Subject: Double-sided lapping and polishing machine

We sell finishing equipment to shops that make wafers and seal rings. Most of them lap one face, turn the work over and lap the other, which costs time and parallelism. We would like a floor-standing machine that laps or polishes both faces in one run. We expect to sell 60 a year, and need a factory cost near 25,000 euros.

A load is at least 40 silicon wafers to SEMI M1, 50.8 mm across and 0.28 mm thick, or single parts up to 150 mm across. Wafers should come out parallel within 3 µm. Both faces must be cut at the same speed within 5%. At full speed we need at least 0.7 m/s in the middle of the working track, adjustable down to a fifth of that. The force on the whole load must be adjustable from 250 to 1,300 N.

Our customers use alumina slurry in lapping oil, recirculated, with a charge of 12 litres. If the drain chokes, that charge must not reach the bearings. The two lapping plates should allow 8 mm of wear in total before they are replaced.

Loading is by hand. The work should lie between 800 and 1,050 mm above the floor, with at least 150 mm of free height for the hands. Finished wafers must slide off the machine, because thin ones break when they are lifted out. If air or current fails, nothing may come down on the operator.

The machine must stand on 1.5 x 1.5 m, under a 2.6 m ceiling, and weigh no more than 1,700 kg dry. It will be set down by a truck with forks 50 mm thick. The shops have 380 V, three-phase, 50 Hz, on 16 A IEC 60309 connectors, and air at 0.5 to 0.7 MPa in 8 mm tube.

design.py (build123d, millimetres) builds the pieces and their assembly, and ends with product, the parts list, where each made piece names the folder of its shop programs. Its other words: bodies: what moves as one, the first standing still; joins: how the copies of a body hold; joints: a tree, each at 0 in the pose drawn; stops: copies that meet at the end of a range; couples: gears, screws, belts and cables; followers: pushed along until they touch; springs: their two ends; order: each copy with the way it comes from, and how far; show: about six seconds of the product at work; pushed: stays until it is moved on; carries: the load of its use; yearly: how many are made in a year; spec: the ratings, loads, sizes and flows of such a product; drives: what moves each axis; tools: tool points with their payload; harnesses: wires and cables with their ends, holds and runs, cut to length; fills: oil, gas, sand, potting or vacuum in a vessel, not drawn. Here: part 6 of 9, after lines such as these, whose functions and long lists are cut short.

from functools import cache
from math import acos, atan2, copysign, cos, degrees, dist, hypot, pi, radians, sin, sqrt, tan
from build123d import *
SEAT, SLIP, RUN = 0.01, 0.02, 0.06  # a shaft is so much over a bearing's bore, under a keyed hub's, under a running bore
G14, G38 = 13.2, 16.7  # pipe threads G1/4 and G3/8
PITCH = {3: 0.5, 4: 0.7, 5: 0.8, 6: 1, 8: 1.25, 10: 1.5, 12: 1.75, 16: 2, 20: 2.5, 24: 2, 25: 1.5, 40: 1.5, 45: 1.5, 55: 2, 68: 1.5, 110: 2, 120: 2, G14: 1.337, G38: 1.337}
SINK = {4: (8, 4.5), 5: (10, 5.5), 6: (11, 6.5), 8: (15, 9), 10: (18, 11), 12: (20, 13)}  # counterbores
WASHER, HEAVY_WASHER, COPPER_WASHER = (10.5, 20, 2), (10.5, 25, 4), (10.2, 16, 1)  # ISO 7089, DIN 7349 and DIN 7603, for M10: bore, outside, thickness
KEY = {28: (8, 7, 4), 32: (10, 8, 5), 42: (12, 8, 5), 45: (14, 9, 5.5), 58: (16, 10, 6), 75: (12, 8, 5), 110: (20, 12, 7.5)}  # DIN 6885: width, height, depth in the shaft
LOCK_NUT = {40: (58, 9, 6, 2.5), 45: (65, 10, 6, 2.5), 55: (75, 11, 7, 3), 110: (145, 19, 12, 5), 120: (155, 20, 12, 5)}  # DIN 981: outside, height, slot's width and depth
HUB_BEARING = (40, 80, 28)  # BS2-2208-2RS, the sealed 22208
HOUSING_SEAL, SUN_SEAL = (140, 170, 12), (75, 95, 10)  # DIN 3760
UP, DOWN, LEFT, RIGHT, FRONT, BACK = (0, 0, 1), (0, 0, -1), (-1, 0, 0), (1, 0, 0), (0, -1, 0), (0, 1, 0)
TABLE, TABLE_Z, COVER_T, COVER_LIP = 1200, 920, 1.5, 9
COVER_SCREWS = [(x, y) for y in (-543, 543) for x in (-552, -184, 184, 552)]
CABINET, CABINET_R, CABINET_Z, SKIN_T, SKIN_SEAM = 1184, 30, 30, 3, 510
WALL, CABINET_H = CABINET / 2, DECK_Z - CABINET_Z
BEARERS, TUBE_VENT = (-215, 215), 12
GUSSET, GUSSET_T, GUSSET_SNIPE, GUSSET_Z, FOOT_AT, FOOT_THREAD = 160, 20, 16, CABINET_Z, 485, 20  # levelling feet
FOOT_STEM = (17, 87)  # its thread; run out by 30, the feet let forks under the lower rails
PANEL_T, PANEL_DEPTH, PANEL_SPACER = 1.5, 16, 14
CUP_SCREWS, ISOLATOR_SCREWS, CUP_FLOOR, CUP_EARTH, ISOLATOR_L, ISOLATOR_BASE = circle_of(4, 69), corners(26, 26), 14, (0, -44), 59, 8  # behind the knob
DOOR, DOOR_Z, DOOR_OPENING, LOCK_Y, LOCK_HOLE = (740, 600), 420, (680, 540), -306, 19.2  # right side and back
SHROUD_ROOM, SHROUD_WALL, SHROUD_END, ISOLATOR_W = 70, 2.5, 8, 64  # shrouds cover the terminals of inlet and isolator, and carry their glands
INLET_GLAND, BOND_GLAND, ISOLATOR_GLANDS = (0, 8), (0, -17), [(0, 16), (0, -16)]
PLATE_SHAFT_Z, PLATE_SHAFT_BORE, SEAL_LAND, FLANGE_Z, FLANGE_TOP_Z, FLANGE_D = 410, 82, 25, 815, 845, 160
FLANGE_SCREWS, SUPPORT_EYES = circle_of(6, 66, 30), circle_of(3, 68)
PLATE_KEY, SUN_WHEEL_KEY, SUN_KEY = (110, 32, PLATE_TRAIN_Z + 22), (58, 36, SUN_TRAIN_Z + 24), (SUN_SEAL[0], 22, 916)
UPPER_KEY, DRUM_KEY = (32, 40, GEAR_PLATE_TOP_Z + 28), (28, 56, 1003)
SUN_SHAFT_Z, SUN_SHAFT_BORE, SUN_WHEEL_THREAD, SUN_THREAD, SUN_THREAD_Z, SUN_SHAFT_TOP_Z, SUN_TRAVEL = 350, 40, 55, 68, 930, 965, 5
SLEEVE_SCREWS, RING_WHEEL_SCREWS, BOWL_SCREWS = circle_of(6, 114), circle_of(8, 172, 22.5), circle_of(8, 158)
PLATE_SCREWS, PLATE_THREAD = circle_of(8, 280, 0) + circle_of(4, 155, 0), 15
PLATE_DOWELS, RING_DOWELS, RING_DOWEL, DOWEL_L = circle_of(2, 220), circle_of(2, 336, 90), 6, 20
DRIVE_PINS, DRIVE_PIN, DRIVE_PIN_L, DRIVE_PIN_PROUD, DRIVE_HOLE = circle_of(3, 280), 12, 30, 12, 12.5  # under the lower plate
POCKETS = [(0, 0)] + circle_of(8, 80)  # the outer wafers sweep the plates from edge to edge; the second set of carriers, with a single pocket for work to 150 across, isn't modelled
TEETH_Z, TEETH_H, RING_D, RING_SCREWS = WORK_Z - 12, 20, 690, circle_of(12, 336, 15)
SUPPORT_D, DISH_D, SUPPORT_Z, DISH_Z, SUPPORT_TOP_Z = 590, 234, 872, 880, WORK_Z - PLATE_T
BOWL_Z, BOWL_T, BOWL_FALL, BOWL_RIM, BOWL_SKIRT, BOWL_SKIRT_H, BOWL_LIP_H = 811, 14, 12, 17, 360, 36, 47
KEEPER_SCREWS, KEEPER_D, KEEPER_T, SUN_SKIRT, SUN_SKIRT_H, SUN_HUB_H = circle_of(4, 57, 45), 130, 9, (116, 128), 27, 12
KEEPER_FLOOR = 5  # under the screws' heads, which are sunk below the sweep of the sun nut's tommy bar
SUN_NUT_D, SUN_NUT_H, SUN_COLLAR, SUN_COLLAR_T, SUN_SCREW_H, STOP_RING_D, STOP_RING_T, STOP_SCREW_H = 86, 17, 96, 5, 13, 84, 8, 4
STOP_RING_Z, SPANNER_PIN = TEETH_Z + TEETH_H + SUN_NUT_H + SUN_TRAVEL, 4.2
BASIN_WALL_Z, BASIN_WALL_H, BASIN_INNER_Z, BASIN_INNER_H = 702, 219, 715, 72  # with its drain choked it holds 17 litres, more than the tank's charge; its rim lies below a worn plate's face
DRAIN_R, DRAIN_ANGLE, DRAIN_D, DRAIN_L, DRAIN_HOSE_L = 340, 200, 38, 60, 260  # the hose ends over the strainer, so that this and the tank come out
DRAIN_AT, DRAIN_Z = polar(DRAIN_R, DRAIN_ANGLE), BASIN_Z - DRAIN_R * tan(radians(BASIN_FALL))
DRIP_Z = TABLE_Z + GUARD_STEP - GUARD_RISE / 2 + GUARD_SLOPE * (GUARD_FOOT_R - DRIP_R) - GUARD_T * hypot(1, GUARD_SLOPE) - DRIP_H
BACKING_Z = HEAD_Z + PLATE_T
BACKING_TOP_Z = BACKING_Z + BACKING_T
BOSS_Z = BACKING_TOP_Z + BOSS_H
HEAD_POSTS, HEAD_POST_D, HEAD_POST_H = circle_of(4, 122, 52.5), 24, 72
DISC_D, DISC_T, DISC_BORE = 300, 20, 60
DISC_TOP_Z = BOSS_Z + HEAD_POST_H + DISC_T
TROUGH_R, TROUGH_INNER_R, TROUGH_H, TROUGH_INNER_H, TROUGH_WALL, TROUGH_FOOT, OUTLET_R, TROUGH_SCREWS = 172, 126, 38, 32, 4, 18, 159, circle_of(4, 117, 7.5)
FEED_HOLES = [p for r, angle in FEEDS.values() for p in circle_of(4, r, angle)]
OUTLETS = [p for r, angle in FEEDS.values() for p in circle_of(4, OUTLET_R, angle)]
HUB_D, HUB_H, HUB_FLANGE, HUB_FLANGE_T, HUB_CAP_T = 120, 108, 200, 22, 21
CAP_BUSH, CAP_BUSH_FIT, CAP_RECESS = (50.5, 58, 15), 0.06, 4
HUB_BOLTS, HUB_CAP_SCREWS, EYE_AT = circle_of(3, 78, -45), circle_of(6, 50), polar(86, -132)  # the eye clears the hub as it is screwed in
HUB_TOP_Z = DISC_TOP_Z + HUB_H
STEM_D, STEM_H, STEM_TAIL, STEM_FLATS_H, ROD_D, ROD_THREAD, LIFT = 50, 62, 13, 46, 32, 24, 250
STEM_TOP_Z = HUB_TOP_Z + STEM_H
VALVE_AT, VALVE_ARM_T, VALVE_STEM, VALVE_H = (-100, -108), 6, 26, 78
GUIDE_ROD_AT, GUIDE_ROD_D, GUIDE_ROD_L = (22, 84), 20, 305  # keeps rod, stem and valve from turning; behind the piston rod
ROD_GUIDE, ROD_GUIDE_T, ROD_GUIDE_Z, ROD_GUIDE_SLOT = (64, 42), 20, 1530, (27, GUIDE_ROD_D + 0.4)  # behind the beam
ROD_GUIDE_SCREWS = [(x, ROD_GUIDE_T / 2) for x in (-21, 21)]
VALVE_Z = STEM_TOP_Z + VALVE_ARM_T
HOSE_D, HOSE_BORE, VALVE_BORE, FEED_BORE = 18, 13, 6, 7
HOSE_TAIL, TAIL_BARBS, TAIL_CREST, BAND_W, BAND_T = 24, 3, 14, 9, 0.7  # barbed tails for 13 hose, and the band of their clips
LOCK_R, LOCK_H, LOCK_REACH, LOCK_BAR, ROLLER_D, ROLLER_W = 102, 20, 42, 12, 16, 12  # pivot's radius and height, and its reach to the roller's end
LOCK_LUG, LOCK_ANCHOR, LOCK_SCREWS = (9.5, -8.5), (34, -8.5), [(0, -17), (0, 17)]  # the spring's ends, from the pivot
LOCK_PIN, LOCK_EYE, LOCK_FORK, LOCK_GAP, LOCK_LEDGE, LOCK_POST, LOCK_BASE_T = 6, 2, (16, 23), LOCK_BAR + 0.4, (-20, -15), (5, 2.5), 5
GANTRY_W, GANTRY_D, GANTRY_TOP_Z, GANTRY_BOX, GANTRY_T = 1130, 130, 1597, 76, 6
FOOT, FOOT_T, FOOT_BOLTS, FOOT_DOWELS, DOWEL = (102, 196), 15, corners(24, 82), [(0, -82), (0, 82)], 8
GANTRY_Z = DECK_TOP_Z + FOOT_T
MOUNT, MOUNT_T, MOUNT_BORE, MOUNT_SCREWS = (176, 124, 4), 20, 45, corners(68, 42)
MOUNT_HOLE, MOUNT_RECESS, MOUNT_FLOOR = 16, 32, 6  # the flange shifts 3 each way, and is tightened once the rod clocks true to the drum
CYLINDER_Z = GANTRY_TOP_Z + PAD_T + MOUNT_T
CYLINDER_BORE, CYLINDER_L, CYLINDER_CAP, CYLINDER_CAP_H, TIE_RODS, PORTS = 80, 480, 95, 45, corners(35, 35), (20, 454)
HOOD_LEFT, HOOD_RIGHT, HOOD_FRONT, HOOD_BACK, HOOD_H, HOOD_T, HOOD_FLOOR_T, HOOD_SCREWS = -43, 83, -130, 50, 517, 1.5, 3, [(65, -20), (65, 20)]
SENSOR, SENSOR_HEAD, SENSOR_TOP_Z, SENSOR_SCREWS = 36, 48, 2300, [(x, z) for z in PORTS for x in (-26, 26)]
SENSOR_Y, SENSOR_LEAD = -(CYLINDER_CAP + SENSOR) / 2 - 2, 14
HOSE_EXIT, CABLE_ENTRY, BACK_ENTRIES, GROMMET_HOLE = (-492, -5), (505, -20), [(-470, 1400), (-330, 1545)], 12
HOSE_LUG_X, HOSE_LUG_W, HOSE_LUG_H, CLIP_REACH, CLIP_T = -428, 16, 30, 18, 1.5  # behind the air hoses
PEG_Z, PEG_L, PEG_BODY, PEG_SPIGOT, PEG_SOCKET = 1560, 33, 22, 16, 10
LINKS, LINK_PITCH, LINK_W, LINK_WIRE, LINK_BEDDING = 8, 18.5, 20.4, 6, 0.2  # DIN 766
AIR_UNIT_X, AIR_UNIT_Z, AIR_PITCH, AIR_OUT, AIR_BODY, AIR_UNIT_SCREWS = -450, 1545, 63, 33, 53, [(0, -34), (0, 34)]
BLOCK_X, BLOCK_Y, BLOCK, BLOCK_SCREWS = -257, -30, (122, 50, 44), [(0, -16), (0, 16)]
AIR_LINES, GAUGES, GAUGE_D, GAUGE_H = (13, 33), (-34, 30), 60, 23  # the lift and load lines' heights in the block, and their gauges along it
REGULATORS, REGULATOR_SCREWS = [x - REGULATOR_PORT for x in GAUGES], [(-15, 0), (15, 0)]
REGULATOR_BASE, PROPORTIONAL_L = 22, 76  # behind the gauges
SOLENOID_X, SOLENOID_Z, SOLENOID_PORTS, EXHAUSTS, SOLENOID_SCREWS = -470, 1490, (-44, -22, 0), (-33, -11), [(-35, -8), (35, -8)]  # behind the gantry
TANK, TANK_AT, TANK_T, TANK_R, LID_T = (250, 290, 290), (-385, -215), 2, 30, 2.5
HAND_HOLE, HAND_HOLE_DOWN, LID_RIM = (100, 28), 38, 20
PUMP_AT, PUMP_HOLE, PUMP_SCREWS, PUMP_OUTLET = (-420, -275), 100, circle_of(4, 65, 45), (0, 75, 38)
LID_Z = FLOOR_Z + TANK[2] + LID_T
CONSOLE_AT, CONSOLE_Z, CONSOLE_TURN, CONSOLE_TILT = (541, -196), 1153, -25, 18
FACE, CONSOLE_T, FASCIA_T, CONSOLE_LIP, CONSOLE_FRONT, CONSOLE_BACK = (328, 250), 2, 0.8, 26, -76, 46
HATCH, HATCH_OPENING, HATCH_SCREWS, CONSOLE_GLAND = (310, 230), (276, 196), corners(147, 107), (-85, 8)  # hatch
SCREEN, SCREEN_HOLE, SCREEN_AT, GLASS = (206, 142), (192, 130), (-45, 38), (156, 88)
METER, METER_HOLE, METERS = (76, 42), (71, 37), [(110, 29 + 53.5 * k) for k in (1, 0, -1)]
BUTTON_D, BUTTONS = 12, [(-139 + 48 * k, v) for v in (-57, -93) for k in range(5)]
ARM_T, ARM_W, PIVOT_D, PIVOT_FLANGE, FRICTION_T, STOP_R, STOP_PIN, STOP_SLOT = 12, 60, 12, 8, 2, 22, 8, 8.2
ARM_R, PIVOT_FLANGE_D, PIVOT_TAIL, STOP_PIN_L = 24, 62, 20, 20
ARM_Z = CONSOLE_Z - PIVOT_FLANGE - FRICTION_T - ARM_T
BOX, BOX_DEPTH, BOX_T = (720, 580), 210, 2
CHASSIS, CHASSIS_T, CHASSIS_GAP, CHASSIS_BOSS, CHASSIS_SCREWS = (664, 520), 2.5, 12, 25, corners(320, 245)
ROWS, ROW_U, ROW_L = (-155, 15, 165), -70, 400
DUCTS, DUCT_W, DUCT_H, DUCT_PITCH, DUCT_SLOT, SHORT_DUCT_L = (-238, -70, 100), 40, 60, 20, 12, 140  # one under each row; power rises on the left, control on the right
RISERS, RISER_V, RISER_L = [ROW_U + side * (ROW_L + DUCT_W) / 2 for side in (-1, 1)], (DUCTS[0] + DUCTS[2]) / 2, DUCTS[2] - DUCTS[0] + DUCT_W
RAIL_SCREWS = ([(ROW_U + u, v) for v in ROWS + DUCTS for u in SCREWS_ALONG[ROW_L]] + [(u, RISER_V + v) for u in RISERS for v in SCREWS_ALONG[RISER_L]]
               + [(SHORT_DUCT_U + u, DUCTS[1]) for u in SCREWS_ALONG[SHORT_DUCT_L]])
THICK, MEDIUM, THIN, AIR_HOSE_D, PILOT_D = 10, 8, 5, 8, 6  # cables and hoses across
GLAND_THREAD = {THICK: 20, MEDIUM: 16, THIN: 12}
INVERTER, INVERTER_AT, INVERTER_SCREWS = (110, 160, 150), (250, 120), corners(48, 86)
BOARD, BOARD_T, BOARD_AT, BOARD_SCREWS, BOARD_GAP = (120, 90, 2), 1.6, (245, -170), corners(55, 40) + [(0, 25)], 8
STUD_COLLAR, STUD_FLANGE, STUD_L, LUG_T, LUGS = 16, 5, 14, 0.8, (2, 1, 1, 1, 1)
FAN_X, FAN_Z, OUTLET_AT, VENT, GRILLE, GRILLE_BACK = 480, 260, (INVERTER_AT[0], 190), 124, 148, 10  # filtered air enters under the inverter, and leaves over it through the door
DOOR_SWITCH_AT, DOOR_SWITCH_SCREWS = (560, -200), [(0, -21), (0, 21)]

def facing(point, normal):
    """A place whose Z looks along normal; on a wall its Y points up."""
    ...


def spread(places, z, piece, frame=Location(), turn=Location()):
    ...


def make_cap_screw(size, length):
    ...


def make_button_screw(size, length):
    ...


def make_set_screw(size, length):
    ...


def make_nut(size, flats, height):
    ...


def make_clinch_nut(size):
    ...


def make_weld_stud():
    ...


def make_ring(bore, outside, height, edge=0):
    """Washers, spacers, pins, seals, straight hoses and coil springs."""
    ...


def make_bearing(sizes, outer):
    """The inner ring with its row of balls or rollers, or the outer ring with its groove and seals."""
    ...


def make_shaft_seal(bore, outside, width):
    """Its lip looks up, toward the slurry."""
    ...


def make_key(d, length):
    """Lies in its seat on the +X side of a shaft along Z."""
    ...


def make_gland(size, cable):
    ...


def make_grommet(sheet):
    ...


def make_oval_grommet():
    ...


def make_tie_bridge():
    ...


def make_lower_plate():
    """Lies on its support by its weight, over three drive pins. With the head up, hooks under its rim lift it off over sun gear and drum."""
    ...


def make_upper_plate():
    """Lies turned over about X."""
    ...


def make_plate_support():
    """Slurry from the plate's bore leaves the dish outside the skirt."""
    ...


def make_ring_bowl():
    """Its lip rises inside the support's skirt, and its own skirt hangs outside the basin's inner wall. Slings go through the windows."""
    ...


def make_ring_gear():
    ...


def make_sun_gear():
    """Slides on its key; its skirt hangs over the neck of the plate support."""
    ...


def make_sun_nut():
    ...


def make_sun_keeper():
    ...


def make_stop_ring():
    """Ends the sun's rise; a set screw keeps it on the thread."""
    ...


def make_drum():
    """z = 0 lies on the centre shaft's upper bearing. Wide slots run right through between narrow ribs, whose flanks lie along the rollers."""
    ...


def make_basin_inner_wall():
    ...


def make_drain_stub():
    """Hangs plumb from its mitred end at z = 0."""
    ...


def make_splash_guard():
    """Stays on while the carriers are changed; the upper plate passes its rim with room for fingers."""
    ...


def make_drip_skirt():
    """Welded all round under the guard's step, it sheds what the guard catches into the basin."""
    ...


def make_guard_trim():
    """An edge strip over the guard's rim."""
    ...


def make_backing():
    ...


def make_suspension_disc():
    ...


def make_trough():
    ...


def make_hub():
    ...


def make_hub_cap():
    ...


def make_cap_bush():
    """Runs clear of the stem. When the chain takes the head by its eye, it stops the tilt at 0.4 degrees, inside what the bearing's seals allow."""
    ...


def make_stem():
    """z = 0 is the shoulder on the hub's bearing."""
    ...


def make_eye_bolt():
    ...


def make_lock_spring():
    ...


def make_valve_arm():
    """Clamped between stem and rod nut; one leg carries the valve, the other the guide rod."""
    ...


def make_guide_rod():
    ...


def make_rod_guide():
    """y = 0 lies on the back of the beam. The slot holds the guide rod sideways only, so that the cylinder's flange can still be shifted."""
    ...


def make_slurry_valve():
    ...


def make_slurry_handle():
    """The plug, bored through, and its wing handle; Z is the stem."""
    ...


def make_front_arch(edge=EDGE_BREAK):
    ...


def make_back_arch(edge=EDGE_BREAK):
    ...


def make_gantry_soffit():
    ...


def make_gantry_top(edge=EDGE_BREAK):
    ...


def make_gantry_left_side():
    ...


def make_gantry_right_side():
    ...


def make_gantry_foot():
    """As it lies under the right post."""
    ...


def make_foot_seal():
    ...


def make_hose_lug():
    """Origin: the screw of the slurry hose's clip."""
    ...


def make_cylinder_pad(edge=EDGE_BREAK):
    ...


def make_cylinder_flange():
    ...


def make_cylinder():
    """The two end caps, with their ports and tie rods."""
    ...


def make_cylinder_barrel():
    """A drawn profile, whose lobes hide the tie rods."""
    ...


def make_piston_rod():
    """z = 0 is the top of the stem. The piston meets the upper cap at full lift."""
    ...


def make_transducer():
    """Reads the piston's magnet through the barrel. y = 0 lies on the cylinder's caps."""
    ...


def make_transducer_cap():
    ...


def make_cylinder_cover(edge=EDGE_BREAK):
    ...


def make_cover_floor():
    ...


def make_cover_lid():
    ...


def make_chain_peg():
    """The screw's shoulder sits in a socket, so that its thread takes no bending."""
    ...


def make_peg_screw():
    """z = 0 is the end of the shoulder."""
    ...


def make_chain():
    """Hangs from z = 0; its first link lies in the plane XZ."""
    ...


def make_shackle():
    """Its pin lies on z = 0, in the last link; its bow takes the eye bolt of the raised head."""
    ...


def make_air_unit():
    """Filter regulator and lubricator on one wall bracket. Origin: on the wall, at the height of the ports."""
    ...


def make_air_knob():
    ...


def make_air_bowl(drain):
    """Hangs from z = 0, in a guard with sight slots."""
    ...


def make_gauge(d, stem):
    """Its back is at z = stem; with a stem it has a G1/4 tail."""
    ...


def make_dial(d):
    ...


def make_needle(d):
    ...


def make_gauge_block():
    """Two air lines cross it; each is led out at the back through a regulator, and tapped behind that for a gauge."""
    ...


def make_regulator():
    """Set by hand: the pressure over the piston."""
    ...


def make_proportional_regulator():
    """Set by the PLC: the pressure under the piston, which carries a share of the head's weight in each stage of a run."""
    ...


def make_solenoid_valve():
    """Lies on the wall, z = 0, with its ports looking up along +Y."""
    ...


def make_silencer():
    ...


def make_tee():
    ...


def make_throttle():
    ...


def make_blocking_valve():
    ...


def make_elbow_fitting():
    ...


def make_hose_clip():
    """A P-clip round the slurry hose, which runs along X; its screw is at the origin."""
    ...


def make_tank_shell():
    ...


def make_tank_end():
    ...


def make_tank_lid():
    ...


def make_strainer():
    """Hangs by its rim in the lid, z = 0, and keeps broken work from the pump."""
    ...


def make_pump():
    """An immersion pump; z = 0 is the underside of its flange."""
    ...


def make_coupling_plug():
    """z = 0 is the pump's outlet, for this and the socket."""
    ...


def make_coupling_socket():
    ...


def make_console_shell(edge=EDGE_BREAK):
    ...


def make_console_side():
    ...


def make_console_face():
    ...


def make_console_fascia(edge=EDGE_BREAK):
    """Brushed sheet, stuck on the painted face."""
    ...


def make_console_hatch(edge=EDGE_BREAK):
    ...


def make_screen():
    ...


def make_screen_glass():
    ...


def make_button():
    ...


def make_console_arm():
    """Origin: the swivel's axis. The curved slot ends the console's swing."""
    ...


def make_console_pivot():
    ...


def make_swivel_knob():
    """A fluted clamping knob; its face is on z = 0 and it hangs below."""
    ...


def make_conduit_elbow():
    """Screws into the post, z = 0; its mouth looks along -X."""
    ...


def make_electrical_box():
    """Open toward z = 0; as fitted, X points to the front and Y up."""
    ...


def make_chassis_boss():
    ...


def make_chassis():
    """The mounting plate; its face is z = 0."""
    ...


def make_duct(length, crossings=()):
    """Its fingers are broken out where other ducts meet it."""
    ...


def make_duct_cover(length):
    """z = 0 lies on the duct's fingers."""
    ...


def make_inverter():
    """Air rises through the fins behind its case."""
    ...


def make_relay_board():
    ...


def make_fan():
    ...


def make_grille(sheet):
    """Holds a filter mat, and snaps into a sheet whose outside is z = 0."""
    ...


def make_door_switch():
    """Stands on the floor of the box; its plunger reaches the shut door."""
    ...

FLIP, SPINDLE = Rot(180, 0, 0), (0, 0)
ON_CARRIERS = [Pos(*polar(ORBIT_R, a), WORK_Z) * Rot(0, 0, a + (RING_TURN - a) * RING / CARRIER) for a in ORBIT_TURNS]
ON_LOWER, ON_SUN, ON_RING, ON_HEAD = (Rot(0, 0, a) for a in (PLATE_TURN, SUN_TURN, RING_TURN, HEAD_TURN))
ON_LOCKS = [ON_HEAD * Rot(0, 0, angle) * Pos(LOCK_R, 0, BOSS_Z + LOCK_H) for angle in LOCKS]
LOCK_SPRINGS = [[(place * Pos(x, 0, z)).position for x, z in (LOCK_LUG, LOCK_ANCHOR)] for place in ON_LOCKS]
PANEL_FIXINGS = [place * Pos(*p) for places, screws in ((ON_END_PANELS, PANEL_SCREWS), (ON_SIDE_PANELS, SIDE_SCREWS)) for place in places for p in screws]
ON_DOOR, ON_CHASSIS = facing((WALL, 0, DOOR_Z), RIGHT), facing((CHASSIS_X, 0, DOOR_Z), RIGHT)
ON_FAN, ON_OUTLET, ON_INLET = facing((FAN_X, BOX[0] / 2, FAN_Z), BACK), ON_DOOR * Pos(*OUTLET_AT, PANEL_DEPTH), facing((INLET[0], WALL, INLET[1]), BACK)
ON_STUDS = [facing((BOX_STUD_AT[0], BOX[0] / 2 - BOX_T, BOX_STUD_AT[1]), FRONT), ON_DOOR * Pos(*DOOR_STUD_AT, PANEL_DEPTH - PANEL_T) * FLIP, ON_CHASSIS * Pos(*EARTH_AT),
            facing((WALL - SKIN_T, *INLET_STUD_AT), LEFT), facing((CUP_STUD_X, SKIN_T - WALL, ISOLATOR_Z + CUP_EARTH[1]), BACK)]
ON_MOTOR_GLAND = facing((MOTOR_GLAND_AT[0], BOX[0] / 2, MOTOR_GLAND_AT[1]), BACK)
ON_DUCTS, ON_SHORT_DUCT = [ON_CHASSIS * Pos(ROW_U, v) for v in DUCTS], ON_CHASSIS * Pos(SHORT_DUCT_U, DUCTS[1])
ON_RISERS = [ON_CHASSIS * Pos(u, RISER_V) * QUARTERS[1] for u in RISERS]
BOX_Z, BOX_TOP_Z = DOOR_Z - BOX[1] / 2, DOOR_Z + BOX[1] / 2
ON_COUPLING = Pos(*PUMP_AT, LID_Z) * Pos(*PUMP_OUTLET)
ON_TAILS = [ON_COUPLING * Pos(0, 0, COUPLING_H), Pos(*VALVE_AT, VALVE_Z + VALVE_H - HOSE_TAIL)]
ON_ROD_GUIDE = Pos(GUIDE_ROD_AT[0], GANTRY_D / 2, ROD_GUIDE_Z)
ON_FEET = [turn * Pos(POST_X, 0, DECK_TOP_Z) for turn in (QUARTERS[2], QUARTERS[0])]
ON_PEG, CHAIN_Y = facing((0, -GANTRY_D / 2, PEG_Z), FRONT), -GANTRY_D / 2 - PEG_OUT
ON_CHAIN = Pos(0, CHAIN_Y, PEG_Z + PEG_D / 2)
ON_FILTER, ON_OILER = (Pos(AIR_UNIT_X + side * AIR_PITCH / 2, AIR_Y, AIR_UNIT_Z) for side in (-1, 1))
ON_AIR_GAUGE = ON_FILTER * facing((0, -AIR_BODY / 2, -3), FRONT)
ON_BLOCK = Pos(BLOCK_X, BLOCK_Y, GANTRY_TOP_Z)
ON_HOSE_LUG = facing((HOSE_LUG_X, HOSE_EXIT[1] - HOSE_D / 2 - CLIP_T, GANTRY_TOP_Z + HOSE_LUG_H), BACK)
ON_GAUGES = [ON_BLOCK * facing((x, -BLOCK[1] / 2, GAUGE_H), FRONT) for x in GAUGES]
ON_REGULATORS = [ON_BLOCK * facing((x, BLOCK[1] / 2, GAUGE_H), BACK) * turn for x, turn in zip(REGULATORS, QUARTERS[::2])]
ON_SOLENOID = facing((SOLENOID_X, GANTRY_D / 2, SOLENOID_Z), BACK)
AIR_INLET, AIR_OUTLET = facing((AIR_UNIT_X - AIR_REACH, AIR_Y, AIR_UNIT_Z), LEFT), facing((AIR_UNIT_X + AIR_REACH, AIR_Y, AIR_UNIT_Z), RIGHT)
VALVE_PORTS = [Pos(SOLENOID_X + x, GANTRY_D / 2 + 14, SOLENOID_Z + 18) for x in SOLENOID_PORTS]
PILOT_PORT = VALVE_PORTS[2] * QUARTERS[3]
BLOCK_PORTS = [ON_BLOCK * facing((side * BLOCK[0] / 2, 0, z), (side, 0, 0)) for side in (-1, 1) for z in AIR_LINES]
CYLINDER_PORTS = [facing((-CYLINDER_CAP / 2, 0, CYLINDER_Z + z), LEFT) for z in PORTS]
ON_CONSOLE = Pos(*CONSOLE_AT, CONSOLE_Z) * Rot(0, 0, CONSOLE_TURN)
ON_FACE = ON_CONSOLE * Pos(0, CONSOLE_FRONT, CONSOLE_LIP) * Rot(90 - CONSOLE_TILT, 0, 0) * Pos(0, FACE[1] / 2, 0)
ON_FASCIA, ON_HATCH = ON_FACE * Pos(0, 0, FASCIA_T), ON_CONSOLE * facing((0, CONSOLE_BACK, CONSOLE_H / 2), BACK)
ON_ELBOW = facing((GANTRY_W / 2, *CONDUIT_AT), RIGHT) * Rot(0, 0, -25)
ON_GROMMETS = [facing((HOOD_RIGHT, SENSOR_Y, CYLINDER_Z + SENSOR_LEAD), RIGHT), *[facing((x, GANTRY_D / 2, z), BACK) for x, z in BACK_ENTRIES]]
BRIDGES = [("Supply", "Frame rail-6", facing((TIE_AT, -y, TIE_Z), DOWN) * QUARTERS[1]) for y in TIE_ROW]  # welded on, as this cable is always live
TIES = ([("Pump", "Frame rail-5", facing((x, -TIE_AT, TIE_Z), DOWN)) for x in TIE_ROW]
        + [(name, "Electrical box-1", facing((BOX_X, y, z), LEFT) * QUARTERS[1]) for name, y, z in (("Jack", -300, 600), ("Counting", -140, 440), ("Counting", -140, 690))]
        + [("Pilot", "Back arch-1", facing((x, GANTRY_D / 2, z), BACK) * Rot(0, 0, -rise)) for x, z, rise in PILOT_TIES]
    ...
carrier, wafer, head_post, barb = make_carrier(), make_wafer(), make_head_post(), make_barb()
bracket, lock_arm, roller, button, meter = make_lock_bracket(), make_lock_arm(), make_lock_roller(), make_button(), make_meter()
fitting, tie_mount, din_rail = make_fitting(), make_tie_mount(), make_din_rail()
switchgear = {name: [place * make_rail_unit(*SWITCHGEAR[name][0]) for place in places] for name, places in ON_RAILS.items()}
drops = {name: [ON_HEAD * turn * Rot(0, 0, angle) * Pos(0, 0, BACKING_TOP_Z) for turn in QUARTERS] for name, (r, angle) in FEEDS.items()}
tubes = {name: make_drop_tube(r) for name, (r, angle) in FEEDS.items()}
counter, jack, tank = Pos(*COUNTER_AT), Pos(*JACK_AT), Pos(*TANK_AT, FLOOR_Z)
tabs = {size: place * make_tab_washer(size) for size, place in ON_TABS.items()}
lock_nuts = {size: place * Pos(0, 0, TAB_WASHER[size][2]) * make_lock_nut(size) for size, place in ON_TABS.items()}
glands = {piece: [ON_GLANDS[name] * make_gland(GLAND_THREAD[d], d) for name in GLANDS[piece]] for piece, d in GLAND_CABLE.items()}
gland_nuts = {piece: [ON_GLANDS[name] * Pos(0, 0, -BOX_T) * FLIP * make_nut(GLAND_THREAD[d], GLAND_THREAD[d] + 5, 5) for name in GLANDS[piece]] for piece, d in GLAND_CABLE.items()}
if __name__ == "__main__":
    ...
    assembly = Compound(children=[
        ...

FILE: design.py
        Pos(0, 0, BASIN_INNER_Z) * make_basin_inner_wall(),  # Basin inner wall-1
        Pos(*DRAIN_AT, DRAIN_Z) * Rot(0, 0, DRAIN_ANGLE) * make_drain_stub(),  # Drain stub-1
        Pos(*DRAIN_AT, DRAIN_Z - 15 - DRAIN_HOSE_L) * make_ring(DRAIN_D, DRAIN_D + 8, DRAIN_HOSE_L),  # Drain hose-1
        Pos(*DRAIN_AT, DRAIN_Z - 40) * make_ring(DRAIN_D + 8, DRAIN_D + 9.6, 12),  # Drain hose clip-1
        Pos(0, 0, TABLE_Z) * make_splash_guard(),  # Splash guard-1
        Pos(0, 0, DRIP_Z) * make_drip_skirt(),  # Drip skirt-1
        Pos(0, 0, TABLE_Z) * make_guard_trim(),  # Guard trim-1
        ON_RING * Pos(0, 0, BOWL_Z) * make_ring_bowl(),  # Ring bowl-1
        *spread(BOWL_SCREWS, BOWL_Z + BOWL_T, make_cap_screw(8, 30), ON_RING),  # Bowl screw
        ON_RING * Pos(0, 0, TEETH_Z) * make_ring_gear(),  # Ring gear-1
        *spread(RING_DOWELS, TEETH_Z - DOWEL_L / 2, make_ring(0, RING_DOWEL, DOWEL_L), ON_RING),  # Ring gear dowel
        *spread(RING_SCREWS, TEETH_Z + TEETH_H - SINK[6][1], make_cap_screw(6, 25), ON_RING),  # Ring gear screw
        ON_LOWER * Pos(0, 0, FLANGE_TOP_Z) * make_plate_support(),  # Plate support-1
        *spread(FLANGE_SCREWS, DISH_Z - SINK[10][1], make_ring(*COPPER_WASHER), ON_LOWER),  # Support washer
        *spread(FLANGE_SCREWS, DISH_Z - SINK[10][1] + COPPER_WASHER[2], make_cap_screw(10, 40), ON_LOWER),  # Support screw
        Pos(0, 0, SUPPORT_TOP_Z - 2 - SUN_SEAL[2]) * make_shaft_seal(SUN_SEAL[0] - RUN, *SUN_SEAL[1:]),  # Sun seal-1
        ON_LOWER * Pos(0, 0, SUPPORT_TOP_Z) * make_lower_plate(),  # Lower plate-1
        *spread(DRIVE_PINS, SUPPORT_TOP_Z + DRIVE_PIN_PROUD - DRIVE_PIN_L, make_ring(0, DRIVE_PIN, DRIVE_PIN_L), ON_LOWER),  # Drive pin
        ON_SUN * Pos(0, 0, SUN_KEY[2]) * make_key(*SUN_KEY[:2]),  # Sun key-1
        ON_SUN * Pos(0, 0, TEETH_Z) * make_sun_gear(),  # Sun gear-1
        ON_SUN * Pos(0, 0, TEETH_Z + TEETH_H) * make_sun_nut(),  # Sun nut-1
        ON_SUN * facing((SUN_THREAD / 2 + 8, 0, TEETH_Z + TEETH_H + SUN_SCREW_H), RIGHT) * make_set_screw(5, 8),  # Sun set screw-1
        ON_SUN * Pos(0, 0, TEETH_Z + TEETH_H) * make_sun_keeper(),  # Sun keeper-1
        *spread(KEEPER_SCREWS, TEETH_Z + TEETH_H + KEEPER_FLOOR, make_cap_screw(5, 12), ON_SUN),  # Keeper screw
        ON_SUN * Pos(0, 0, STOP_RING_Z) * make_stop_ring(),  # Stop ring-1
        ON_SUN * facing((SUN_THREAD / 2 + 8, 0, STOP_RING_Z + STOP_SCREW_H), RIGHT) * make_set_screw(3, 8),  # Stop ring screw-1
        ON_HEAD * Pos(0, 0, DRUM_KEY[2]) * make_key(*DRUM_KEY[:2]),  # Drum key-1
        ON_HEAD * Pos(0, 0, SUN_SHAFT_TOP_Z) * make_drum(),  # Drum-1
        *[place * carrier for place in ON_CARRIERS],  # Carrier
        *[place * Pos(*p) * wafer for p in POCKETS for place in ON_CARRIERS],  # Wafer

        ON_HEAD * Pos(0, 0, BACKING_Z) * FLIP * make_upper_plate(),  # Upper plate-1
        ON_HEAD * Pos(0, 0, BACKING_Z) * make_backing(),  # Backing-1
        *spread(PLATE_DOWELS, BACKING_Z - DOWEL_L / 2, make_ring(0, DOWEL, DOWEL_L), ON_HEAD),  # Upper plate dowel
        *spread(PLATE_SCREWS, BACKING_TOP_Z - SINK[10][1], make_cap_screw(10, 20), ON_HEAD),  # Upper plate screw
        *spread(HEAD_POSTS, BOSS_Z, head_post, ON_HEAD),  # Head post
        ON_HEAD * Pos(0, 0, DISC_TOP_Z - DISC_T) * make_suspension_disc(),  # Suspension disc-1
        *spread(HEAD_POSTS, DISC_TOP_Z - SINK[10][1], make_cap_screw(10, 25), ON_HEAD),  # Disc screw
        ON_HEAD * Pos(0, 0, DISC_TOP_Z) * make_trough(),  # Trough-1
        *spread(TROUGH_SCREWS, DISC_TOP_Z + TROUGH_WALL, make_cap_screw(5, 12), ON_HEAD),  # Trough screw
        *spread(FEED_HOLES, BACKING_TOP_Z, barb, ON_HEAD),  # Feed barb
        *spread(OUTLETS, DISC_TOP_Z, barb, ON_HEAD, FLIP),  # Trough barb
        *[place * tubes["Long"] for place in drops["Long"]],  # Long drop tube
        *[place * tubes["Short"] for place in drops["Short"]],  # Short drop tube
        *[place * tubes["Middle"] for place in drops["Middle"]],  # Middle drop tube
        ON_HEAD * Pos(0, 0, DISC_TOP_Z) * make_hub(),  # Hub-1
        *spread(HUB_BOLTS, DISC_TOP_Z + HUB_FLANGE_T, make_cap_screw(16, 40), ON_HEAD),  # Hub screw
        ON_HEAD * Pos(*EYE_AT, DISC_TOP_Z + HUB_FLANGE_T) * Rot(0, 0, -50) * make_eye_bolt(),  # Eye bolt-1
        ON_HEAD * Pos(0, 0, HUB_TOP_Z) * make_hub_cap(),  # Hub cap-1
        Pos(0, 0, HUB_TOP_Z + CAP_RECESS) * make_cap_bush(),  # Cap bush-1
        *spread(HUB_CAP_SCREWS, HUB_TOP_Z + HUB_CAP_T - SINK[8][1], make_cap_screw(8, 25), ON_HEAD),  # Hub cap screw
        Pos(0, 0, HUB_TOP_Z - HUB_BEARING[2]) * make_bearing(HUB_BEARING, True),  # Hub bearing outer-1
        Pos(0, 0, HUB_TOP_Z - HUB_BEARING[2]) * make_bearing(HUB_BEARING, False),  # Hub bearing inner-1
        Pos(0, 0, HUB_TOP_Z) * make_stem(),  # Stem-1
        tabs[HUB_BEARING[0]],  # Stem tab washer-1
        lock_nuts[HUB_BEARING[0]],  # Stem nut-1
        *[place * bracket for place in ON_LOCKS],  # Lock bracket
        *[place * facing((0, -12, 0), BACK) * make_ring(0, LOCK_PIN, 24) for place in ON_LOCKS],  # Lock pin
        *[screw for place in ON_LOCKS for screw in spread(LOCK_SCREWS, LOCK_BASE_T - LOCK_H, make_cap_screw(6, 16), place)],  # Lock screw
        *[place * lock_arm for place in ON_LOCKS],  # Lock arm
        *[place * facing((ROLLER_W - LOCK_REACH, 0, 0), LEFT) * roller for place in ON_LOCKS],  # Lock roller
        *[facing(post, lug - post) * make_lock_spring() for lug, post in LOCK_SPRINGS],  # Lock spring
        Pos(0, 0, STEM_TOP_Z) * make_valve_arm(),  # Valve arm-1
        Pos(*GUIDE_ROD_AT, VALVE_Z) * make_guide_rod(),  # Guide rod-1
        Pos(*GUIDE_ROD_AT, STEM_TOP_Z) * FLIP * make_cap_screw(10, 25),  # Guide rod screw-1
        ON_ROD_GUIDE * make_rod_guide(),  # Rod guide-1
        *[ON_ROD_GUIDE * facing((x, ROD_GUIDE[1], z), BACK) * make_cap_screw(6, 50) for x, z in ROD_GUIDE_SCREWS],  # Rod guide screw
        Pos(0, 0, VALVE_Z) * make_nut(ROD_THREAD, 36, 12),  # Rod nut-1
        Pos(*VALVE_AT, VALVE_Z) * make_slurry_valve(),  # Slurry valve-1
        facing((*VALVE_AT, VALVE_Z + VALVE_STEM), FRONT) * make_slurry_handle(),  # Slurry handle-1
        Pos(*VALVE_AT, STEM_TOP_Z) * FLIP * make_nut(G38, 22, 6),  # Valve nut-1
        Pos(*VALVE_AT, VALVE_Z - 13) * FLIP * make_ring(HOSE_BORE, HOSE_D, 140),  # Spout hose-1

        facing((0, -GANTRY_D / 2, GANTRY_Z), FRONT) * make_front_arch(),  # Front arch-1
        facing((0, GANTRY_D / 2, GANTRY_Z), BACK) * make_back_arch(),  # Back arch-1
        Pos(0, 0, GANTRY_Z) * make_gantry_soffit(),  # Gantry soffit-1
        Pos(0, 0, GANTRY_TOP_Z) * make_gantry_top(),  # Gantry top-1
        facing((-GANTRY_W / 2, 0, GANTRY_Z), LEFT) * make_gantry_left_side(),  # Gantry left side-1
        facing((GANTRY_W / 2, 0, GANTRY_Z), RIGHT) * make_gantry_right_side(),  # Gantry right side-1
        *[place * make_gantry_foot() for place in ON_FEET],  # Gantry foot
        *[place * make_foot_seal() for place in ON_FEET],  # Foot seal
        *[bolt for place in ON_FEET for bolt in spread(FOOT_BOLTS, FOOT_T, make_cap_screw(12, 30), place)],  # Gantry screw
        *[pin for place in ON_FEET for pin in spread(FOOT_DOWELS, FOOT_T - 30, make_ring(0, DOWEL, 30), place)],  # Gantry dowel
        Pos(0, 0, GANTRY_TOP_Z) * make_cylinder_pad(),  # Cylinder pad-1
        Pos(0, 0, CYLINDER_Z - MOUNT_T) * make_cylinder_flange(),  # Cylinder flange-1
        *spread(MOUNT_SCREWS, CYLINDER_Z - MOUNT_T + MOUNT_FLOOR, make_ring(*HEAVY_WASHER)),  # Flange washer
        *spread(MOUNT_SCREWS, CYLINDER_Z - MOUNT_T + MOUNT_FLOOR + HEAVY_WASHER[2], make_cap_screw(10, 20)),  # Flange screw
        *spread(TIE_RODS, CYLINDER_Z - MOUNT_T + SINK[10][1], make_cap_screw(10, 25), turn=FLIP),  # Cylinder screw
        Pos(0, 0, CYLINDER_Z) * make_cylinder(),  # Cylinder-1
        Pos(0, 0, CYLINDER_Z) * make_cylinder_barrel(),  # Cylinder barrel-1
        Pos(0, 0, STEM_TOP_Z) * make_piston_rod(),  # Piston rod-1
        CYLINDER_PORTS[0] * make_blocking_valve(),  # Blocking valve-1
        CYLINDER_PORTS[1] * make_throttle(),  # Cylinder throttle-1
        Pos(0, -CYLINDER_CAP / 2, CYLINDER_Z) * make_transducer(),  # Transducer-1
        Pos(0, SENSOR_Y, SENSOR_TOP_Z) * make_transducer_cap(),  # Transducer cap-1
        *spread(SENSOR_SCREWS, 4, make_cap_screw(5, 12), facing((0, -CYLINDER_CAP / 2, CYLINDER_Z), FRONT)),  # Transducer screw
        Pos(0, 0, CYLINDER_Z) * make_cylinder_cover(),  # Cylinder cover-1
        Pos(0, 0, CYLINDER_Z) * make_cover_floor(),  # Cover floor-1
        Pos(0, 0, CYLINDER_Z + HOOD_H - HOOD_T) * make_cover_lid(),  # Cover lid-1
        *spread(HOOD_SCREWS, CYLINDER_Z + HOOD_FLOOR_T, make_cap_screw(5, 12)),  # Cover screw
        ON_PEG * make_chain_peg(),  # Chain peg-1
        ON_PEG * Pos(0, 0, PEG_L - PEG_SOCKET) * make_peg_screw(),  # Peg screw-1
        ON_CHAIN * make_chain(),  # Chain-1
        ON_CHAIN * Pos(0, 0, LINK_BEDDING - LINK_PITCH * LINKS) * make_shackle(),  # Shackle-1

        Pos(AIR_UNIT_X, -GANTRY_D / 2, AIR_UNIT_Z) * make_air_unit(),  # Air unit-1
        ON_FILTER * Pos(0, 0, 23) * make_air_knob(),  # Air knob-1
        ON_FILTER * Pos(0, 0, -28) * make_air_bowl(17),  # Filter bowl-1
        ON_OILER * Pos(0, 0, -28) * make_air_bowl(5),  # Oiler bowl-1
        ON_AIR_GAUGE * make_gauge(40, 0),  # Supply gauge-1
        ON_AIR_GAUGE * Pos(0, 0, 20) * make_dial(40),  # Supply dial-1
        ON_AIR_GAUGE * Pos(0, 0, 21) * Rot(0, 0, 225) * make_needle(40),  # Supply needle-1
        *spread(AIR_UNIT_SCREWS, 4, make_cap_screw(6, 12), facing((AIR_UNIT_X, -GANTRY_D / 2, AIR_UNIT_Z), FRONT)),  # Air unit screw
        AIR_OUTLET * make_elbow_fitting(),  # Air elbow-1
        *[place * fitting for place in [AIR_INLET, VALVE_PORTS[1]] + BLOCK_PORTS],  # Air fitting
        VALVE_PORTS[0] * make_tee(),  # Air tee-1
        PILOT_PORT * make_elbow_fitting(),  # Pilot elbow-1
        ON_SOLENOID * make_solenoid_valve(),  # Solenoid valve-1
        *spread(SOLENOID_SCREWS, 28, make_cap_screw(4, 35), ON_SOLENOID),  # Solenoid screw
        *[ON_SOLENOID * facing((-x, -18, 14), FRONT) * make_silencer() for x in EXHAUSTS],  # Silencer

        ON_BLOCK * make_gauge_block(),  # Gauge block-1
        *spread(BLOCK_SCREWS, BLOCK[2], make_cap_screw(5, 50), ON_BLOCK),  # Block screw
        ON_HOSE_LUG * make_hose_lug(),  # Hose lug-1
        ON_HOSE_LUG * make_hose_clip(),  # Hose clip-1
        ON_HOSE_LUG * Pos(0, 0, 2 * CLIP_T) * make_button_screw(5, 10),  # Clip screw-1
        *[place * make_gauge(GAUGE_D, 12) for place in ON_GAUGES],  # Gauge
        *[place * Pos(0, 0, 32) * make_dial(GAUGE_D) for place in ON_GAUGES],  # Gauge dial
        *[place * Pos(0, 0, 33) * Rot(0, 0, 225) * make_needle(GAUGE_D) for place in ON_GAUGES],  # Gauge needle
        ON_REGULATORS[0] * make_proportional_regulator(),  # Proportional regulator-1
        ON_REGULATORS[1] * make_regulator(),  # Regulator-1
        *[screw for place in ON_REGULATORS for screw in spread(REGULATOR_SCREWS, REGULATOR_BASE, make_cap_screw(4, 30), place)],  # Regulator screw
        tank * make_tank_shell(),  # Tank shell-1
        *[tank * facing((0, side * TANK[1] / 2, 0), (0, side, 0)) * make_tank_end() for side in (-1, 1)],  # Tank end
        Pos(*TANK_AT, LID_Z - LID_RIM) * make_tank_lid(),  # Tank lid-1
        Pos(*DRAIN_AT, LID_Z) * make_strainer(),  # Strainer-1
        Pos(*PUMP_AT, LID_Z) * make_pump(),  # Pump-1
        *spread(PUMP_SCREWS, LID_Z + 10, make_cap_screw(6, 20), Pos(*PUMP_AT)),  # Pump screw
        *spread(PUMP_SCREWS, LID_Z - LID_T, make_clinch_nut(6), Pos(*PUMP_AT), FLIP),  # Pump nut
        ON_COUPLING * make_coupling_plug(),  # Coupling plug-1
        ON_COUPLING * make_coupling_socket(),  # Coupling socket-1
        *[place * make_ring(HOSE_BORE, HOSE_D, HOSE_TAIL) for place in ON_TAILS],  # Slurry hose end
        *[place * Pos(0, 0, 3) * make_ring(HOSE_D, HOSE_D + 2 * BAND_T, BAND_W) for place in ON_TAILS],  # Slurry hose clip

        Pos(*CONSOLE_AT, ARM_Z) * make_console_arm(),  # Console arm-1
        Pos(*CONSOLE_AT, ARM_Z + ARM_T) * make_ring(13, 34, FRICTION_T),  # Friction washer-1
        Pos(*CONSOLE_AT, ARM_Z) * make_swivel_knob(),  # Swivel knob-1
        ON_CONSOLE * make_console_pivot(),  # Console pivot-1
        ON_CONSOLE * Pos(0, STOP_R, -STOP_PIN_L) * make_ring(0, STOP_PIN, STOP_PIN_L),  # Swivel stop pin-1
        ON_CONSOLE * make_console_shell(),  # Console shell-1
        *[ON_CONSOLE * facing((x, 0, 0), RIGHT) * make_console_side() for x in (-FACE[0] / 2, FACE[0] / 2 - CONSOLE_T)],  # Console side
        ON_FACE * make_console_face(),  # Console face-1
        ON_FACE * make_console_fascia(),  # Console fascia-1
        ON_HATCH * make_console_hatch(),  # Console hatch-1
        *spread(HATCH_SCREWS, CONSOLE_T, make_button_screw(4, 8), ON_HATCH),  # Hatch screw
        *spread(HATCH_SCREWS, -CONSOLE_T, make_clinch_nut(4), ON_HATCH, FLIP),  # Hatch nut
        ON_FASCIA * Pos(*SCREEN_AT) * make_screen(),  # Screen-1
        ON_FASCIA * Pos(*SCREEN_AT) * Pos(0, 6, 4) * make_screen_glass(),  # Screen glass-1
        *spread(METERS, 0, meter, ON_FASCIA),  # Meter
        *spread(BUTTONS[:-1], 0, button, ON_FASCIA),  # Button
        ON_FASCIA * Pos(*BUTTONS[-1]) * make_button(),  # Stop button-1
        *spread(BUTTONS, -CONSOLE_T, make_nut(BUTTON_D, 15, 2.5), ON_FACE, FLIP),  # Button nut
        ON_CONSOLE * Pos(*CONSOLE_GLAND) * FLIP * make_gland(25, 21),  # Console gland-1
        ON_CONSOLE * Pos(*CONSOLE_GLAND, CONSOLE_T) * make_nut(25, 30, 5),  # Console gland nut-1
        ON_ELBOW * make_conduit_elbow(),  # Conduit elbow-1

        facing((WALL - SKIN_T, 0, DOOR_Z), LEFT) * make_electrical_box(),  # Electrical box-1
        *spread(CHASSIS_SCREWS, -CHASSIS_T - CHASSIS_GAP, make_chassis_boss(), ON_CHASSIS),  # Chassis boss
        ON_CHASSIS * make_chassis(),  # Chassis-1
        *spread(CHASSIS_SCREWS, 0, make_cap_screw(6, 12), ON_CHASSIS),  # Chassis screw
        *[ON_CHASSIS * Pos(ROW_U, v) * din_rail for v in ROWS],  # DIN rail
        *[place * make_duct(ROW_L) for place in ON_DUCTS],  # Duct
        *[place * Pos(0, 0, DUCT_H) * make_duct_cover(ROW_L) for place in ON_DUCTS],  # Duct cover
        *[place * make_duct(RISER_L, tuple(v - RISER_V for v in DUCTS)) for place in ON_RISERS],  # Rising duct
        *[place * Pos(0, 0, DUCT_H) * make_duct_cover(RISER_L) for place in ON_RISERS],  # Rising duct cover
        ON_SHORT_DUCT * make_duct(SHORT_DUCT_L),  # Short duct-1
        ON_SHORT_DUCT * Pos(0, 0, DUCT_H) * make_duct_cover(SHORT_DUCT_L),  # Short duct cover-1
        *spread(RAIL_SCREWS, 1, make_button_screw(4, 8), ON_CHASSIS),  # Rail screw
        *switchgear["Main breaker"],  # Main breaker
        *switchgear["Motor breaker"],  # Motor breaker
        *switchgear["Control breaker"],  # Control breaker
        *switchgear["PLC"],  # PLC
        *switchgear["Earth block"],  # Earth block
        *switchgear["Small contactor"],  # Small contactor
        *switchgear["Reversing contactor"],  # Reversing contactor
        *switchgear["Safety relay"],  # Safety relay
        *switchgear["Main contactor"],  # Main contactor
        *switchgear["Power supply"],  # Power supply
        *switchgear["Terminal strip"],  # Terminal strip
        ON_CHASSIS * Pos(*INVERTER_AT) * make_inverter(),  # Inverter-1
        *spread(INVERTER_SCREWS, 4, make_cap_screw(4, 10), ON_CHASSIS * Pos(*INVERTER_AT)),  # Inverter screw
        ON_CHASSIS * Pos(*BOARD_AT, BOARD_GAP) * make_relay_board(),  # Relay board-1
        *spread(BOARD_SCREWS, 0, make_ring(3.2, 7, BOARD_GAP), ON_CHASSIS * Pos(*BOARD_AT)),  # Board spacer
        *spread(BOARD_SCREWS, BOARD_GAP + BOARD_T, make_cap_screw(3, 16), ON_CHASSIS * Pos(*BOARD_AT)),  # Board screw
        *[place * make_weld_stud() for place in ON_STUDS],  # Earth stud
        *[place * Pos(0, 0, STUD_FLANGE + lugs * LUG_T) * make_nut(6, 10, 5.2) for place, lugs in zip(ON_STUDS, LUGS)],  # Earth nut
        ON_FAN * make_grille(BOX_T),  # Fan grille-1
        ON_FAN * Pos(0, 0, -GRILLE_BACK) * FLIP * make_fan(),  # Fan-1
        ON_OUTLET * make_grille(PANEL_T),  # Outlet grille-1
        Pos(*DOOR_SWITCH_AT, BOX_Z + BOX_T) * make_door_switch(),  # Door switch-1
        *spread(DOOR_SWITCH_SCREWS, BOX_Z + BOX_T + 4, make_cap_screw(4, 10), Pos(*DOOR_SWITCH_AT)),  # Door switch screw
        *spread(DOOR_SWITCH_SCREWS, BOX_Z, make_clinch_nut(4), Pos(*DOOR_SWITCH_AT), FLIP),  # Door switch nut
        *glands["Large gland"],  # Large gland
        *glands["Medium gland"],  # Medium gland
        *glands["Small gland"],  # Small gland
        *gland_nuts["Large gland"],  # Large gland nut
        *gland_nuts["Medium gland"],  # Medium gland nut
        *gland_nuts["Small gland"],  # Small gland nut
        ON_MOTOR_GLAND * make_gland(GLAND_THREAD[THICK], THICK),  # EMC gland-1
        ON_MOTOR_GLAND * Pos(0, 0, -BOX_T) * FLIP * make_nut(GLAND_THREAD[THICK], GLAND_THREAD[THICK] + 5, 5),  # EMC gland nut-1
        *[place * make_tie_bridge() for name, host, place in BRIDGES],  # Tie bridge
        *[place * tie_mount for name, host, place in TIES],  # Tie mount
        ON_GROMMETS[0] * make_grommet(HOOD_T),  # Cover grommet-1
        *[place * make_grommet(GANTRY_T) for place in ON_GROMMETS[1:]],  # Gantry grommet
        *[Pos(*p, GANTRY_TOP_Z) * make_oval_grommet() for p in (HOSE_EXIT, CABLE_ENTRY)],  # Oval grommet
    ])


# ======== Product

TEAL, BLUE, ORANGE, BROWN, YELLOW, PRIMER, BRIGHT = "#12607f paint", "#1b6cb0 paint", "#d2551f paint", "#463c39 paint", "#e6b400 paint", "grey paint", "stainless steel"
S235, DC01, C45, SS304, IRON, DUCTILE, ALLOY = "mild steel S235", "steel DC01", "steel C45", "stainless steel 304", "cast iron GJL-300", "ductile iron GJS-600", "alloy steel 42CrMo4"
DX51, ALU, BRONZE = "galvanised steel DX51D", "aluminium 6061-T6", "bronze CuSn12"


def thread(d, start, end, male=False, pitch=None, frame=Location()):
    return {"male": male, "d": d, "pitch": pitch or PITCH[d], "from": list((frame * Pos(0, 0, start)).position), "to": list((frame * Pos(0, 0, end)).position)}


def taps(d, start, end, places, plane=Plane.XY):
    return [thread(d, start, end, frame=plane.location * Pos(*p)) for p in places]


def made(count, material, finish, **more):
    return count, {"material": material, "finish": finish, **more}


def bought(count, name, finish=None, grams=None, material=None, **more):
    return count, {"bought": name, **{k: v for k, v in (("finish", finish), ("grams", grams), ("material", material)) if v}, **more}


def cap(count, size, finish="blackened steel"):
    return bought(count, "ISO4762 " + size, finish)


def dowel(places, d, length):
    return bought(len(places), f"ISO2338 {d}x{length}", BRIGHT)


def ball_bearing(name, count, number, outer, inner, clearance="C3"):
    """Its two rings, with their grams. C3 leaves the balls play after a ring is pressed."""
    return {f"{name} bearing {ring}": bought(count, f"sealed ball bearing {number}-2RS {clearance}", "steel", grams, "steel") for ring, grams in (("outer", outer), ("inner", inner))}


def lock_nut(size, grams):
    return bought(1, f"slotted lock nut KM{size // 5}", "steel", grams, "steel", threads=[thread(size, 0, LOCK_NUT[size][1])])


def tab_washer(size):
    return bought(1, f"tab washer MB{size // 5}", "steel", material="steel")


def key(count, d, length):
    return bought(count, f"parallel key DIN 6885 A {KEY[d][0]} x {KEY[d][1]} x {length}", "steel", material="steel")


def hose(count, rubber, size, finish):
    """Of a rubber that bears lapping oil."""
    return bought(count, f"{rubber} hose {size}", finish, material="rubber " + rubber, flexible=True)


def gland(count, cable, emc=False):
    """An EMC gland grips the cable's screen all round."""
    size, (finish, material) = GLAND_THREAD[cable], ("chrome", "brass") if emc else ("black plastic", "PA6")
    return bought(count, "EMC " * emc + f"cable gland M{size}", finish, material=material, threads=[thread(size, 0, -9, True, 1.5)])


def gland_nut(count, cable, emc=False):
    """An EMC nut has teeth that cut through the paint."""
    size, (finish, material) = GLAND_THREAD[cable], ("chrome", "brass") if emc else ("black plastic", "PA6")
    return bought(count, "EMC " * emc + f"gland nut M{size}", finish, material=material, threads=[thread(size, 0, 5, pitch=1.5)])


def gland_seat(cable, terminals, place):
    """The thread for a gland in the end of a shroud."""
    return thread(GLAND_THREAD[cable], 0, SHROUD_END, pitch=1.5, frame=Pos(*place, terminals - SHROUD_ROOM))


ISOLATOR_UNIT = "emergency-off main switch 3-pole 440 V 25 A with detent, unswitched earth terminal and terminal shroud"
INLET_UNIT = "mains inlet plug IEC 60309, panel mounting, 3P+E 380 V 16 A, with terminal shroud"
HINGE_UNIT, LOCK_UNIT = "weld-on lift-off hinge 14 x 80", "quarter-turn cam lock for a double-bit key DIN 43668, with detent"
REDUCER_UNIT, MOTOR_UNIT = "worm reducer size 110, 20:1, hollow output 42, output flange 160", "induction motor IEC 100L 380 V 3 kW 1440 rpm"
JACK_UNIT = "worm screw jack actuator 5 kN with motor 380 V 60 W and limit switches"
COUPLING_UNIT = "straight-through quick coupling G3/8 with locking sleeve and hose tail 13"
CYLINDER_UNIT, VALVE_UNIT = "air cylinder 80 x 350, rod 32, cushioned, magnetic piston", "plug valve G3/8 with hose tails and wing handle"
AIR_UNIT, GAUGE_UNIT = "filter regulator and lubricator G1/4 with gauge and bracket", "pressure gauge 60, 0 to 1 MPa, G1/4 back entry"
SENSOR_UNIT, CHAIN_UNIT = "magnetostrictive position transducer 600 mm 24 V 2 W", "safety chain DIN 766 6 x 18.5 with D shackle, working load 400 kg"
SCREEN_UNIT, METER_UNIT, BUTTON_UNIT = "touch screen 7 inch 24 V 7 W", "digital panel meter 76 x 42 24 V 1 W", "metal push button 12 mm 24 V 2 A"
FAN_UNIT, HUB_BEARING_UNIT = "snap-in filter fan 148 x 148, 55 m3/h, 24 V 4 W", "sealed spherical roller bearing BS2-2208-2RS, 40 x 80 x 28"

PIECES = {
    "Frame post": made(4, S235, TEAL), "Frame rail": made(8, S235, TEAL), "Bearer": made(len(BEARERS), S235, TEAL), "Foot gusset": made(4, S235, TEAL),
    "Levelling foot": bought(4, "levelling foot M20 x 70, base 90", "zinc steel", 600, "steel", threads=[thread(FOOT_THREAD, *FOOT_STEM, True)]), "Foot nut": bought(4, "ISO4035 M20"),
    "Floor plate": made(1, S235, TEAL), "Deck": made(1, S235, ORANGE),
    "Front skin": made(1, S235, TEAL), "Back skin": made(1, S235, TEAL), "Left skin": made(1, S235, TEAL), "Right skin": made(1, S235, TEAL),
    "End panel": made(2, DC01, TEAL), "Side panel": made(2, DC01, TEAL), "Panel spacer": made(len(PANEL_FIXINGS), S235, TEAL),
    "Panel screw": bought(len(PANEL_FIXINGS), "ISO7380 M6x25", BRIGHT), "Panel nut": bought(len(PANEL_FIXINGS), "CLINCH M6"),
    "Panel pull": bought(4, "recessed snap-in pull 107 x 42", "chrome", 15, "ABS", inside="black plastic"),
    "Table cover": made(1, SS304, BRIGHT), "Table screw": bought(len(COVER_SCREWS), "ISO7380 M6x12", BRIGHT),
    "Isolator cup": made(1, ALU, TEAL), "Cup screw": cap(4, "M5x12"), "Cup nut": bought(4, "CLINCH M5"),
    "Isolator": bought(1, ISOLATOR_UNIT, "black plastic", 180, "PA6", threads=taps(4, 0, -ISOLATOR_BASE, ISOLATOR_SCREWS)),
    "Isolator plate": bought(1, ISOLATOR_UNIT, "#c9a65a plastic", 25, "PA6"), "Isolator knob": bought(1, ISOLATOR_UNIT, "#c81414 plastic", 35, "PA6"),
    "Isolator screw": bought(4, "ISO7380 M4x25", "zinc steel"), "Cup earth screw": cap(1, "M4x8", "zinc steel"),
    "Isolator shroud": bought(1, ISOLATOR_UNIT, "black plastic", 110, "PA6", threads=[gland_seat(THICK, -ISOLATOR_L, p) for p in ISOLATOR_GLANDS]),
